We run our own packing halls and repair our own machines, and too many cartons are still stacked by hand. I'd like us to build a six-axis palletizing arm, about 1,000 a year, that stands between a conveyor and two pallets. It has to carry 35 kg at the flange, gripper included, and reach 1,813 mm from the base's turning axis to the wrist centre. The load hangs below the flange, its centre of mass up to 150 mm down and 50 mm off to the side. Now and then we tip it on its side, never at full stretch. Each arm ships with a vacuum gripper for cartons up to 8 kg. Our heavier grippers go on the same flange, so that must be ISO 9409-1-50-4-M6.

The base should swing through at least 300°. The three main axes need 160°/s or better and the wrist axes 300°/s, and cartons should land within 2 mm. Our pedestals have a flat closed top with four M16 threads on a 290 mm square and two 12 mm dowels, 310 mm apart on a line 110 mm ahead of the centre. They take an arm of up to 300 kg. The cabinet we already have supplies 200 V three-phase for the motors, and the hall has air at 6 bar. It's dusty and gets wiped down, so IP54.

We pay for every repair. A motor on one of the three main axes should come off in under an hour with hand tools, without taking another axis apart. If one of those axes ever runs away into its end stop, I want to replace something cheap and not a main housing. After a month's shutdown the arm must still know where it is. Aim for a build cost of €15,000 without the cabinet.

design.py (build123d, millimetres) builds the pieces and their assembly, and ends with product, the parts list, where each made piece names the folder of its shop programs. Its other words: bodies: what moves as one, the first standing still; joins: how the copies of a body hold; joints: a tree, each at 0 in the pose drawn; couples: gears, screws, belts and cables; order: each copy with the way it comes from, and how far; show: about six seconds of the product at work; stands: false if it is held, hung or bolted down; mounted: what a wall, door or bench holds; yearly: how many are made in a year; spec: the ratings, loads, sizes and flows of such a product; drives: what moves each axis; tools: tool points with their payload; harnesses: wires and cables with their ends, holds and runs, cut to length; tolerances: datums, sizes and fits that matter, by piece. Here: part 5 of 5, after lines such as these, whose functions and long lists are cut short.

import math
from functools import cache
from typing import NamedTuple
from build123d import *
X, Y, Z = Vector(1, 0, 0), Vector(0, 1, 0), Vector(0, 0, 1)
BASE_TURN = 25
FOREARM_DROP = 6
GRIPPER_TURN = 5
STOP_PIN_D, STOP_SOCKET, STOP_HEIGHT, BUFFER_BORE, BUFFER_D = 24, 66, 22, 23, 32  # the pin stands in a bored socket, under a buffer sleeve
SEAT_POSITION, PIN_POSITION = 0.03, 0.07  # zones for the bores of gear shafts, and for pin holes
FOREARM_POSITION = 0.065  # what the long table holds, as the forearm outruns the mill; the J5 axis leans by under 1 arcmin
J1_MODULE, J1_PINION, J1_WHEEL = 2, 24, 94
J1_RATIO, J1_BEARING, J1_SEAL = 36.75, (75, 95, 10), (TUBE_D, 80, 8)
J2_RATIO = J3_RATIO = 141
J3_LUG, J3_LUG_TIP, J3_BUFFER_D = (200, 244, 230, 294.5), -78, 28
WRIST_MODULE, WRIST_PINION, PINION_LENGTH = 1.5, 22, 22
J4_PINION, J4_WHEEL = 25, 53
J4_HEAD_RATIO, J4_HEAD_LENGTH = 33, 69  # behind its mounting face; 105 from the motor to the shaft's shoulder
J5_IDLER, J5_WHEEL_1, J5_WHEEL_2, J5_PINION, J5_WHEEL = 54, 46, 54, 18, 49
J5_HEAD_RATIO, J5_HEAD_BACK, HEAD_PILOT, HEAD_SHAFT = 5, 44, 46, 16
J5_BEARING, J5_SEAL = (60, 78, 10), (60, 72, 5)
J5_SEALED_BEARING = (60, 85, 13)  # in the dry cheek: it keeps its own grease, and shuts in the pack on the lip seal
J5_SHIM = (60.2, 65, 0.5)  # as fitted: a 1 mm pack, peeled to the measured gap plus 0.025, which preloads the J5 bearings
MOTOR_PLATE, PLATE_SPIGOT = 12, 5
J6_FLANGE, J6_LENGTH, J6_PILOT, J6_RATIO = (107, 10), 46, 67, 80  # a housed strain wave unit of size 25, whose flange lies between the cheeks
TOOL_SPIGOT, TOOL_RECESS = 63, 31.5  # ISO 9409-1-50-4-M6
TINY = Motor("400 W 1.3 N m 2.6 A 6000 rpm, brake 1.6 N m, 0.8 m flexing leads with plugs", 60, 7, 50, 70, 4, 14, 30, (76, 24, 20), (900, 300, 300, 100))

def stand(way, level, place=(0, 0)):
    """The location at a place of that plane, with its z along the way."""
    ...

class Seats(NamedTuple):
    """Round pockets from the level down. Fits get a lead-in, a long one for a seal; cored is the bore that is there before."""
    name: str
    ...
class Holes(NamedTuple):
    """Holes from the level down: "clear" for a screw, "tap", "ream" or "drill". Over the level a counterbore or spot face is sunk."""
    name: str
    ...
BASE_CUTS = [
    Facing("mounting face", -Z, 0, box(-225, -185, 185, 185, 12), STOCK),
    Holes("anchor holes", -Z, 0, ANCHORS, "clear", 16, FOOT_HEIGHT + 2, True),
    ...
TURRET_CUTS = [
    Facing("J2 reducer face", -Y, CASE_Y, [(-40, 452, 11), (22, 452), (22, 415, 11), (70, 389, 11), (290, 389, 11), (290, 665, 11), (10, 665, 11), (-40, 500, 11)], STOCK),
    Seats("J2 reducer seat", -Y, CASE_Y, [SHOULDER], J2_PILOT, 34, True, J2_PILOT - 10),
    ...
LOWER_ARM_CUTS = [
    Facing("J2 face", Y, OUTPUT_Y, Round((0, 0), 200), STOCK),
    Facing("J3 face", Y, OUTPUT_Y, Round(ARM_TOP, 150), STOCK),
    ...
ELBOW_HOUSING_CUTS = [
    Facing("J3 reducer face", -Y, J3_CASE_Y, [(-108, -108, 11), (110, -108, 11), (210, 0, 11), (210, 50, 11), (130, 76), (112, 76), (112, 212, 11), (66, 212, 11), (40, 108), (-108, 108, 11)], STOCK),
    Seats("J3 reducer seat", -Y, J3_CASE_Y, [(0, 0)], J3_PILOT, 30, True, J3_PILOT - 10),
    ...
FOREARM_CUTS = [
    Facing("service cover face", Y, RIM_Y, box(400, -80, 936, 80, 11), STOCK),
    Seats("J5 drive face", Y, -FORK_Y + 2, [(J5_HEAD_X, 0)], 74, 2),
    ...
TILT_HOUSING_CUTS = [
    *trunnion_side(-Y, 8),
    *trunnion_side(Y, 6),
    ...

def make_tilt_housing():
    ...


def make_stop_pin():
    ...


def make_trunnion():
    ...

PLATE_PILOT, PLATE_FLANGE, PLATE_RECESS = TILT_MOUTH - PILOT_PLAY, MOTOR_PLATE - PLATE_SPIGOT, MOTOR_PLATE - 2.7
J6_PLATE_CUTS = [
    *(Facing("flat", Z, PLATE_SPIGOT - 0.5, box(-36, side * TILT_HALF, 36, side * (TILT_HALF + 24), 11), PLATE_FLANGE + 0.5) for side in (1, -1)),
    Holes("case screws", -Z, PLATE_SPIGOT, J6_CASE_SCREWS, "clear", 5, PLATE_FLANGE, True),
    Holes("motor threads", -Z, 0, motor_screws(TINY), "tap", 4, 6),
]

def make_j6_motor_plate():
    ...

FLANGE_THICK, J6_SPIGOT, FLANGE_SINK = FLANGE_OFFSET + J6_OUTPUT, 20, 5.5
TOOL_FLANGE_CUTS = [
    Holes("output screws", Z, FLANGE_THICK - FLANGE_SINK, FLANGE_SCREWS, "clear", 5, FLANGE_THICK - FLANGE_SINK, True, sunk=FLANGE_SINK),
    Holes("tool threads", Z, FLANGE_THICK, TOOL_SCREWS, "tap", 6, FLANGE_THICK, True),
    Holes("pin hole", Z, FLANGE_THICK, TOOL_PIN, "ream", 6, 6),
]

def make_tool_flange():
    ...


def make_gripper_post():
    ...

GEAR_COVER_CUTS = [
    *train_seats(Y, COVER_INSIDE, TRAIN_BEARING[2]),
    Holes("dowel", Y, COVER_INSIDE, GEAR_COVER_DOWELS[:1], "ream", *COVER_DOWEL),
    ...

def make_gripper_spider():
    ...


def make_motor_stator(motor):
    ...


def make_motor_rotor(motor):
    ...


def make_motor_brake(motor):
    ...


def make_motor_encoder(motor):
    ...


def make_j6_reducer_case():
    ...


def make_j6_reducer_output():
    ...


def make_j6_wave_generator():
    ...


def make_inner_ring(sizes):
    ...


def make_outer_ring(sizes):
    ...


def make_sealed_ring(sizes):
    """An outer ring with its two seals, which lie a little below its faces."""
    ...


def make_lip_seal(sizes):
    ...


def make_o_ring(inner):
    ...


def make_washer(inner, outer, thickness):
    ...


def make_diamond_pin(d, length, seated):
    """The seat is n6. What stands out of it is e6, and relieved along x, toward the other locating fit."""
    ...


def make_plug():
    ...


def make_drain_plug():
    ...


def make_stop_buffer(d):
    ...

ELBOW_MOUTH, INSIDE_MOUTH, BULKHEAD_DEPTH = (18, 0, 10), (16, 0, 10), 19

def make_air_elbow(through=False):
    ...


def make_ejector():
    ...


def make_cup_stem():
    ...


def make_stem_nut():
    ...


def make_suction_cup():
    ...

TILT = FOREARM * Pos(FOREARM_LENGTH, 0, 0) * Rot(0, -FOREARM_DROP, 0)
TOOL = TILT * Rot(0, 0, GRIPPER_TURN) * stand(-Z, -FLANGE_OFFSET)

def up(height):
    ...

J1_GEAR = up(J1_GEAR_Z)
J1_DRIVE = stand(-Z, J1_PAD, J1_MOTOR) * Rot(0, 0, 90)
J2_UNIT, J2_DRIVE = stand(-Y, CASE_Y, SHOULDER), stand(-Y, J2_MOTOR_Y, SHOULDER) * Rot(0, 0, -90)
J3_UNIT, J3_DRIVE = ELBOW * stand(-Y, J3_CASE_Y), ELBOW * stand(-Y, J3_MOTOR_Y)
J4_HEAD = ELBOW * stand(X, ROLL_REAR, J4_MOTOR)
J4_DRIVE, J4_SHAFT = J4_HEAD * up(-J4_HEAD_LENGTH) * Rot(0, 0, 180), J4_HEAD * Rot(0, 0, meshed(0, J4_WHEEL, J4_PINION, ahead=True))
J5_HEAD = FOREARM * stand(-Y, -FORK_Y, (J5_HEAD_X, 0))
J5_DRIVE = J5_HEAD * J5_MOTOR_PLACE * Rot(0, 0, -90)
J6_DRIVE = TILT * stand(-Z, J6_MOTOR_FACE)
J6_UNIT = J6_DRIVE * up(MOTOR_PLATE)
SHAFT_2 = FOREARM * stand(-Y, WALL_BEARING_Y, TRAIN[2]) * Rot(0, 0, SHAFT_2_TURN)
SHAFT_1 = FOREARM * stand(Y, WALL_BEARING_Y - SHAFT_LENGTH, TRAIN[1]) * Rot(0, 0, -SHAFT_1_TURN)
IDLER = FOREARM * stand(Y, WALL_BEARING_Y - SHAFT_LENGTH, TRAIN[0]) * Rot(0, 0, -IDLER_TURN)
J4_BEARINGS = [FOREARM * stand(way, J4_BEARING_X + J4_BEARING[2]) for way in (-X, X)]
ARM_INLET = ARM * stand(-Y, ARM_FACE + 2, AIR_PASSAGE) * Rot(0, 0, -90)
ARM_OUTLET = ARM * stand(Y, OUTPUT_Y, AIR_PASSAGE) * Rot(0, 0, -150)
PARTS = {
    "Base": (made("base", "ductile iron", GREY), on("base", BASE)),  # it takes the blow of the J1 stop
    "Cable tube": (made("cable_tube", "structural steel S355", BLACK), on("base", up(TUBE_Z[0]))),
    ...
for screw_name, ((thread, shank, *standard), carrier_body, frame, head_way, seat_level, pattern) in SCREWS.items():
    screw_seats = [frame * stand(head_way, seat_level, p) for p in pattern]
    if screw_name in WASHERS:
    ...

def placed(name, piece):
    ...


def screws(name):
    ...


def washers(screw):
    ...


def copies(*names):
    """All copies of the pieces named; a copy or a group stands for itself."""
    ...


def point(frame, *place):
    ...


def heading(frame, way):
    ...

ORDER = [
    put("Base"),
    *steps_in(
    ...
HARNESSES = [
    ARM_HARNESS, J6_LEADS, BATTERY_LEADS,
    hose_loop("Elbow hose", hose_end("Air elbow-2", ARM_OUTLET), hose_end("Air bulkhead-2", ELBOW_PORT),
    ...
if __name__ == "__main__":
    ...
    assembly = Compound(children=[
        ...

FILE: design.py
        *placed("Trunnion", make_trunnion()),  # Trunnion
        *placed("J5 bearing inner ring", make_inner_ring(J5_BEARING)),  # J5 bearing inner ring

        *placed("J5 bearing outer ring", make_outer_ring(J5_BEARING)),  # J5 bearing outer ring
        *placed("J5 sealed bearing inner ring", make_inner_ring(J5_SEALED_BEARING)),  # J5 sealed bearing inner ring
        *placed("J5 sealed bearing outer ring", make_sealed_ring(J5_SEALED_BEARING)),  # J5 sealed bearing outer ring
        *placed("J5 shim", make_washer(*J5_SHIM)),  # J5 shim
        *placed("J5 lip seal", make_lip_seal(J5_SEAL)),  # J5 lip seal
        *placed("Tilt housing", make_tilt_housing()),  # Tilt housing
        *placed("J6 motor plate", make_j6_motor_plate()),  # J6 motor plate
        *placed("J6 motor stator", make_motor_stator(TINY)),  # J6 motor stator
        *placed("J6 motor rotor", make_motor_rotor(TINY)),  # J6 motor rotor
        *placed("J6 motor brake", make_motor_brake(TINY)),  # J6 motor brake
        *placed("J6 motor encoder", make_motor_encoder(TINY)),  # J6 motor encoder
        *placed("J6 reducer case", make_j6_reducer_case()),  # J6 reducer case
        *placed("J6 flexspline", make_j6_reducer_output()),  # J6 flexspline
        *placed("J6 wave generator", make_j6_wave_generator()),  # J6 wave generator
        *placed("Tool flange", make_tool_flange()),  # Tool flange
        *placed("Tool pin", make_diamond_pin(6, 12, 6)),  # Tool pin
        *placed("Gripper post", make_gripper_post()),  # Gripper post
        *placed("Gripper spider", make_gripper_spider()),  # Gripper spider
        *placed("Ejector", make_ejector()),  # Ejector
        *placed("Cup stem", make_cup_stem()),  # Cup stem
        *placed("Stem nut", make_stem_nut()),  # Stem nut
        *placed("Suction cup", make_suction_cup()),  # Suction cup
        *placed("Air elbow", make_air_elbow()),  # Air elbow
        *placed("Air bulkhead", make_air_elbow(through=True)),  # Air bulkhead
        *placed("Stop pin", make_stop_pin()),  # Stop pin
        *placed("Stop buffer", make_stop_buffer(BUFFER_D)),  # Stop buffer
        *placed("J3 stop buffer", make_stop_buffer(J3_BUFFER_D)),  # J3 stop buffer
        *placed("J1 drain plug", make_drain_plug()),  # J1 drain plug
        *placed("Grease plug", make_plug()),  # Grease plug
        *placed("O-ring 204", make_o_ring(204)),  # O-ring 204
        *placed("O-ring 152", make_o_ring(152)),  # O-ring 152
        *placed("O-ring 168", make_o_ring(168)),  # O-ring 168
        *placed("O-ring 118", make_o_ring(118)),  # O-ring 118
        *placed("O-ring 112", make_o_ring(112)),  # O-ring 112
        *placed("O-ring 125", make_o_ring(125)),  # O-ring 125
        *placed("O-ring 95", make_o_ring(95)),  # O-ring 95
        *placed("O-ring 54", make_o_ring(54)),  # O-ring 54
        *placed("O-ring 86", make_o_ring(86)),  # O-ring 86
        *placed("O-ring 82", make_o_ring(82)),  # O-ring 82
        *placed("O-ring 80", make_o_ring(80)),  # O-ring 80
        *placed("O-ring 68", make_o_ring(68)),  # O-ring 68
        *placed("O-ring 52", make_o_ring(52)),  # O-ring 52
        *placed("O-ring 48", make_o_ring(48)),  # O-ring 48
        *screws("J1 carrier screw"),  # J1 carrier screw
        *screws("Connector plate screw"),  # Connector plate screw
        *screws("Panel screw"),  # Panel screw
        *screws("Battery box screw"),  # Battery box screw
        *screws("Base bracket screw, thread lock"),  # Base bracket screw, thread lock
        *screws("Board screw"),  # Board screw
        *screws("Earth screw"),  # Earth screw
        *screws("J1 gear screw"),  # J1 gear screw
        *screws("J1 pinion screw, thread lock"),  # J1 pinion screw, thread lock
        *screws("J1 case screw"),  # J1 case screw
        *screws("J1 motor screw"),  # J1 motor screw
        *screws("Stop dog screw"),  # Stop dog screw
        *screws("Cable bar screw, thread lock"),  # Cable bar screw, thread lock
        *screws("Turret plate screw, thread lock"),  # Turret plate screw, thread lock
        *screws("Guard foot screw"),  # Guard foot screw
        *screws("Guard screw"),  # Guard screw
        *screws("J2 case screw"),  # J2 case screw
        *screws("J2 motor screw"),  # J2 motor screw
        *screws("J2 input screw"),  # J2 input screw
        *washers("J2 output screw"),  # Bonded washer M10
        *screws("J2 output screw"),  # J2 output screw
        *screws("Arm cover screw"),  # Arm cover screw
        *screws("Arm earth screw"),  # Arm earth screw
        *screws("J3 output screw"),  # J3 output screw
        *washers("J3 case screw"),  # J3 case washer
        *screws("J3 case screw"),  # J3 case screw
        *screws("J3 motor screw"),  # J3 motor screw
        *screws("J3 input screw"),  # J3 input screw
        *screws("Tray screw, thread lock"),  # Tray screw, thread lock
        *screws("Hood screw"),  # Hood screw
        *screws("Hood far screw"),  # Hood far screw
        *screws("J4 bracket screw, thread lock"),  # J4 bracket screw, thread lock
        *screws("J4 drive screw"),  # J4 drive screw
        *screws("J4 pinion screw, thread lock"),  # J4 pinion screw, thread lock
        *screws("J4 retainer screw"),  # J4 retainer screw
        *screws("Neck screw"),  # Neck screw
        *screws("J5 motor screw"),  # J5 motor screw
        *washers("J5 drive screw"),  # Bonded washer M5
        *screws("J5 drive screw"),  # J5 drive screw
        *screws("J5 pinion screw, thread lock"),  # J5 pinion screw, thread lock
        *screws("Forearm plate screw, thread lock"),  # Forearm plate screw, thread lock
        *screws("Gear cover screw"),  # Gear cover screw
        *screws("Blanking screw"),  # Blanking screw
        *screws("Service cover screw"),  # Service cover screw
        *washers("J5 gear screw"),  # Bonded washer M8
        *screws("J5 gear screw"),  # J5 gear screw
        *screws("Trunnion screw"),  # Trunnion screw
        *screws("Trunnion clip screw, thread lock"),  # Trunnion clip screw, thread lock
        *screws("Cheek clip screw, thread lock"),  # Cheek clip screw, thread lock
        *screws("J6 motor screw"),  # J6 motor screw
        *screws("J6 input screw, thread lock"),  # J6 input screw, thread lock
        *screws("J6 case screw"),  # J6 case screw
        *screws("Flange screw"),  # Flange screw
        *screws("Tool screw"),  # Tool screw
        *screws("Spider screw"),  # Spider screw
        *screws("Ejector screw"),  # Ejector screw
    ])


def hinge(name, parent, body, frame, axis, travel=None, drawn_at=0):
    """A joint through the frame's origin."""
    joint = {"name": name, "type": "hinge", "on": parent, "moves": body, "at": point(frame, 0, 0, 0), "axis": heading(frame, axis)}
    return joint | ({"range": [end - drawn_at for end in travel]} if travel else {})


def geared(follower, driver, ratio, *between, unit=False):
    return {"follows": follower, "drive": driver, "ratio": ratio, "between": copies(*between)} | ({"unit": True} if unit else {})


def drive(axis, rated, peak, speed):
    return {"joint": axis, "by": copies(f"{axis} motor stator", f"{axis} motor rotor"), "rated": rated, "peak": peak, "speed": speed, "brake": True}


def pressed(seat, *names):
    return [[copy, seat, "press"] for copy in copies(*names)]


def pin_holes(cuts):
    return [{"at": point(stand(holes.way, holes.level, place), 0, 0, -2), "d": holes.size, "size": "H7", "position": PIN_POSITION}
            for holes in cuts if isinstance(holes, Holes) and holes.kind == "ream" for place in holes.places]


GEAR_SEATS = ("sleeve bearing seat", "J1 motor seat", "J4 drive seat", "J5 drive seat", "train bearing seats", "far J5 bearing seat", "trunnion seat")


def toleranced(cuts, register, faced="", position=SEAT_POSITION):
    """Every fitted seat and pin hole is H7, and the seats of gear shafts have a position from the datums: the register, and the face that it, or the seat named second, is sunk in."""
    seats = [(seat, stand(seat.way, seat.level, place)) for seat in cuts if isinstance(seat, Seats) and seat.fit for place in seat.places]
    (datum, mouth), (sunk, face) = (next(pair for pair in seats if pair[0].name == name) for name in (register, faced or register))
    return {"general": "ISO 2768-mK", "datums": [point(face, 0, sunk.d / 2 + 2, 0), point(mouth, 0, datum.d / 2, -2)],
            "features": [{"at": point(place, 0, 0, -2), "d": seat.d, "size": "H7"} | ({"position": position} if seat.name in GEAR_SEATS and place is not mouth else {})
                         for seat, place in seats] + pin_holes(cuts)}


def concentric(cuts, *fits):
    """A turned piece's fits as (diameter, height, class). The first is the datum, with the face at z = 0."""
    d, z, _ = fits[0]
    return {"general": "ISO 2768-mK", "datums": [[d / 2 + 2, 0, 0], [d / 2, 0, z]],
            "features": [{"at": [0, 0, z], "d": d, "size": size, "position": SEAT_POSITION} for d, z, size in fits] + pin_holes(cuts)}


BODIES = {}
for piece_name, (_, stands) in PARTS.items():
    for copy_name, (body_name, _) in zip(copies(piece_name), stands):
        BODIES.setdefault(body_name, []).append(copy_name)

product = {
    "name": "Six-axis industrial robot arm, 35 kg, with vacuum gripper",
    "yearly": 1000,
    "pieces": {name: what for name, (what, _) in PARTS.items()},
    "bodies": BODIES,
    # Lip seals and round dowels are drawn as fitted, without the oversize that they are sold with
    # The idler's wheel passes no torque to its shaft, so its keyway stays empty.
    "joins": [
        *pressed("Base-1", "Cable tube"),
        *pressed("Turret-1", "J1 lip seal", "J1 cable seal"),
        *([pin, seat, "press"] for pin, seat in zip(copies("Stop pin"), copies("Base", "Turret", "Elbow housing"))),
        *pressed("Stop pin-1", "Stop buffer-1"),
        *pressed("Stop pin-2", "Stop buffer-2", "Stop buffer-3"),
        *pressed("Stop pin-3", "J3 stop buffer"),
        ["Hose strap-1", "Forearm-1", "tie"],
        *pressed("J1 reducer input-1", "J1 sleeve bearing inner ring"),
        *pressed("Elbow housing-1", "J4 tail seal", "J4 cable seal"),
        *pressed("J4 retainer-1", "J4 lip seal"),
        *pressed("J4 spindle-1", "J4 bearing inner ring"),
        *pressed("Forearm-1", "J5 lip seal", "J5 bearing outer ring", "J5 sealed bearing outer ring", "Gear cover dowel"),
        *pressed("J5 idler shaft-1", "J5 large wheel-1", "Train bearing inner ring-1", "Train bearing inner ring-2"),
        *pressed("J5 pinion shaft-1", "J5 small wheel", "Train bearing inner ring-3", "Train bearing inner ring-4"),
        *pressed("J5 output pinion shaft-1", "J5 large wheel-2", "Train bearing inner ring-5", "Train bearing inner ring-6"),
        *pressed("J5 output gear-1", "J5 bearing inner ring"),
        *pressed("Trunnion-1", "J5 sealed bearing inner ring"),
        *pressed("Tool flange-1", "Tool pin"),
    ],
    # The ranges are the controller's. J1, J2 and J3 meet a stop pin beyond them; J4, J5 and J6 have none.
    # It also keeps the tool, and below -81 degrees of J3 a rolled wrist, away from the turret.
    "joints": [
        hinge("J1", "base", "turret", up(270), Z, (-170, 170), -BASE_TURN),
        hinge("J2", "turret", "lower arm", J2_UNIT, -Z, (-100, 160)),
        hinge("J3", "lower arm", "elbow", J3_UNIT, Z, (-85, 180), -FOREARM_DROP),
        hinge("J4", "elbow", "forearm", J4_BEARINGS[1], Z, (-200, 200)),
        hinge("J5", "forearm", "tilt", TILT, -Y, (-140, 140), FOREARM_DROP - 90),
        hinge("J6", "tilt", "tool", J6_UNIT * up(26), -Z, (-450, 450), GRIPPER_TURN),
        hinge("J1 wheel", "turret", "J1 wheel", J1_GEAR, Z),
        hinge("J1 rotor", "turret", "J1 rotor", J1_DRIVE, -Z),
        hinge("J2 rotor", "turret", "J2 rotor", J2_DRIVE, -Z),
        hinge("J3 rotor", "elbow", "J3 rotor", J3_DRIVE, Z),
        hinge("J4 pinion", "elbow", "J4 pinion", J4_HEAD, Z),
        hinge("J4 rotor", "elbow", "J4 rotor", J4_DRIVE, Z),
        hinge("J5 shaft 2", "forearm", "J5 shaft 2", SHAFT_2, Z),
        hinge("J5 shaft 1", "forearm", "J5 shaft 1", SHAFT_1, -Z),
        hinge("J5 idler", "forearm", "J5 idler", IDLER, -Z),
        hinge("J5 pinion", "forearm", "J5 pinion", J5_HEAD, Z),
        hinge("J5 rotor", "forearm", "J5 rotor", J5_DRIVE, Z),
        hinge("J6 rotor", "tilt", "J6 rotor", J6_DRIVE, -Z),
    ],
    "couples": [
        geared("J1 wheel", "J1", -J1_RATIO, "J1 reducer input", "J1 reducer carrier", unit=True),
        geared("J1 rotor", "J1 wheel", -J1_WHEEL / J1_PINION, "J1 pinion", "J1 centre gear"),
        geared("J2 rotor", "J2", J2_RATIO, "J2 reducer input gear", "J2 reducer output", unit=True),
        geared("J3 rotor", "J3", -J3_RATIO, "J3 reducer input gear", "J3 reducer output", unit=True),
        geared("J4 pinion", "J4", -J4_WHEEL / J4_PINION, "J4 pinion", "J4 wheel"),
        geared("J4 rotor", "J4 pinion", J4_HEAD_RATIO, "J4 gearbox input", "J4 gearbox output", unit=True),
        geared("J5 shaft 2", "J5", -J5_WHEEL / J5_PINION, "J5 output pinion shaft-1", "J5 output gear"),
        geared("J5 shaft 1", "J5 shaft 2", -J5_WHEEL_2 / WRIST_PINION, "J5 pinion shaft-1", "J5 large wheel-2"),
        geared("J5 idler", "J5 shaft 1", -J5_WHEEL_1 / J5_IDLER, "J5 large wheel-1", "J5 small wheel"),
        geared("J5 pinion", "J5 idler", -J5_IDLER / WRIST_PINION, "Wrist pinion", "J5 large wheel-1"),
        geared("J5 rotor", "J5 pinion", J5_HEAD_RATIO, "J5 gearbox input", "J5 gearbox output", unit=True),
        geared("J6 rotor", "J6", -J6_RATIO, "J6 wave generator", "J6 flexspline", unit=True),
    ],
    # J1's bearings allow 2450 N m of tilt in service, to which the controller fits J2's acceleration, and 4900 in an emergency stop, where J2's peak gives 4300.
    "drives": [drive("J1", 980, 2450, 180), drive("J2", 1600, 4000, 180), drive("J3", 750, 1900, 200),
               drive("J4", 110, 280, 350), drive("J5", 110, 250, 350), drive("J6", 60, 137, 400)],
    # The payload includes the gripper. Its cups hold 470 N at 0.6 bar: a carton of 10 kg lifted at 5 m/s2, or swung at 1 m/s2, with a safety factor of 2.
    "tools": [{"on": "Tool flange-1", "at": point(TOOL, 0, 0, 0), "payload_kg": 35}],
    "harnesses": HARNESSES,
    "order": ORDER,  # the six baths are filled through their plugs at the end; grease and oil are left undrawn
    "show": [
        {"move": {"J1": -80, "J2": 12, "J3": -6, "J5": 18, "J6": 80}, "seconds": 1.0},
        {"move": {"J2": 38, "J3": -12, "J5": 50}, "seconds": 0.8},
        {"move": {"J2": -5, "J3": 5, "J5": -10}, "seconds": 0.8},
        {"move": {"J1": 95, "J2": 28, "J3": 8, "J5": 20, "J6": -95}, "seconds": 1.6},
        {"move": {"J1": 45, "J2": -15, "J3": 10, "J4": 60, "J5": 40, "J6": 0}, "seconds": 1.0},
        {"move": {"J1": 0, "J2": 0, "J3": 0, "J4": 0, "J5": 0, "J6": 0}, "seconds": 0.8},
    ],
    "stands": False,
    "mounted": ["Base-1"],  # by four M16 bolts of the site, on a plate that closes the base from below
    # The output gears of J4 and J5 run on the datums themselves, so the seat of each one's pinion may take the zones of both.
    "tolerances": {"Base": toleranced(BASE_CUTS, "carrier recess"), "Turret": toleranced(TURRET_CUTS, "J1 reducer seat"),
                   "Lower arm": toleranced(LOWER_ARM_CUTS, "spigot seats"), "Elbow housing": toleranced(ELBOW_HOUSING_CUTS, "bearing seat", "bearing ring seat", 2 * SEAT_POSITION),
                   "Forearm": toleranced(FOREARM_CUTS, "J5 bearing seat", position=FOREARM_POSITION), "Tilt housing": toleranced(TILT_HOUSING_CUTS, "trunnion seat"),
                   "Gear cover": toleranced(GEAR_COVER_CUTS, "train bearing seats"),
                   "J6 motor plate": concentric(J6_PLATE_CUTS, (TINY.pilot, 2, "H7"), (J6_PILOT, MOTOR_PLATE - 1.5, "H7"), (PLATE_PILOT, 2, "h7")),
                   "Tool flange": concentric(TOOL_FLANGE_CUTS, (J6_SPIGOT, 2, "H7"), (TOOL_RECESS, 7, "H7"), (TOOL_SPIGOT, 8, "h8"))},
    "spec": {"grams": 253000, "volts": 200, "watts": 1000, "ip": 54,
             "flows": [{"of": "air", "bar": 6, "in": point(ARM_INLET, *INSIDE_MOUTH), "out": point(ARM_OUTLET, *INSIDE_MOUTH), "bore": 3}]},
}
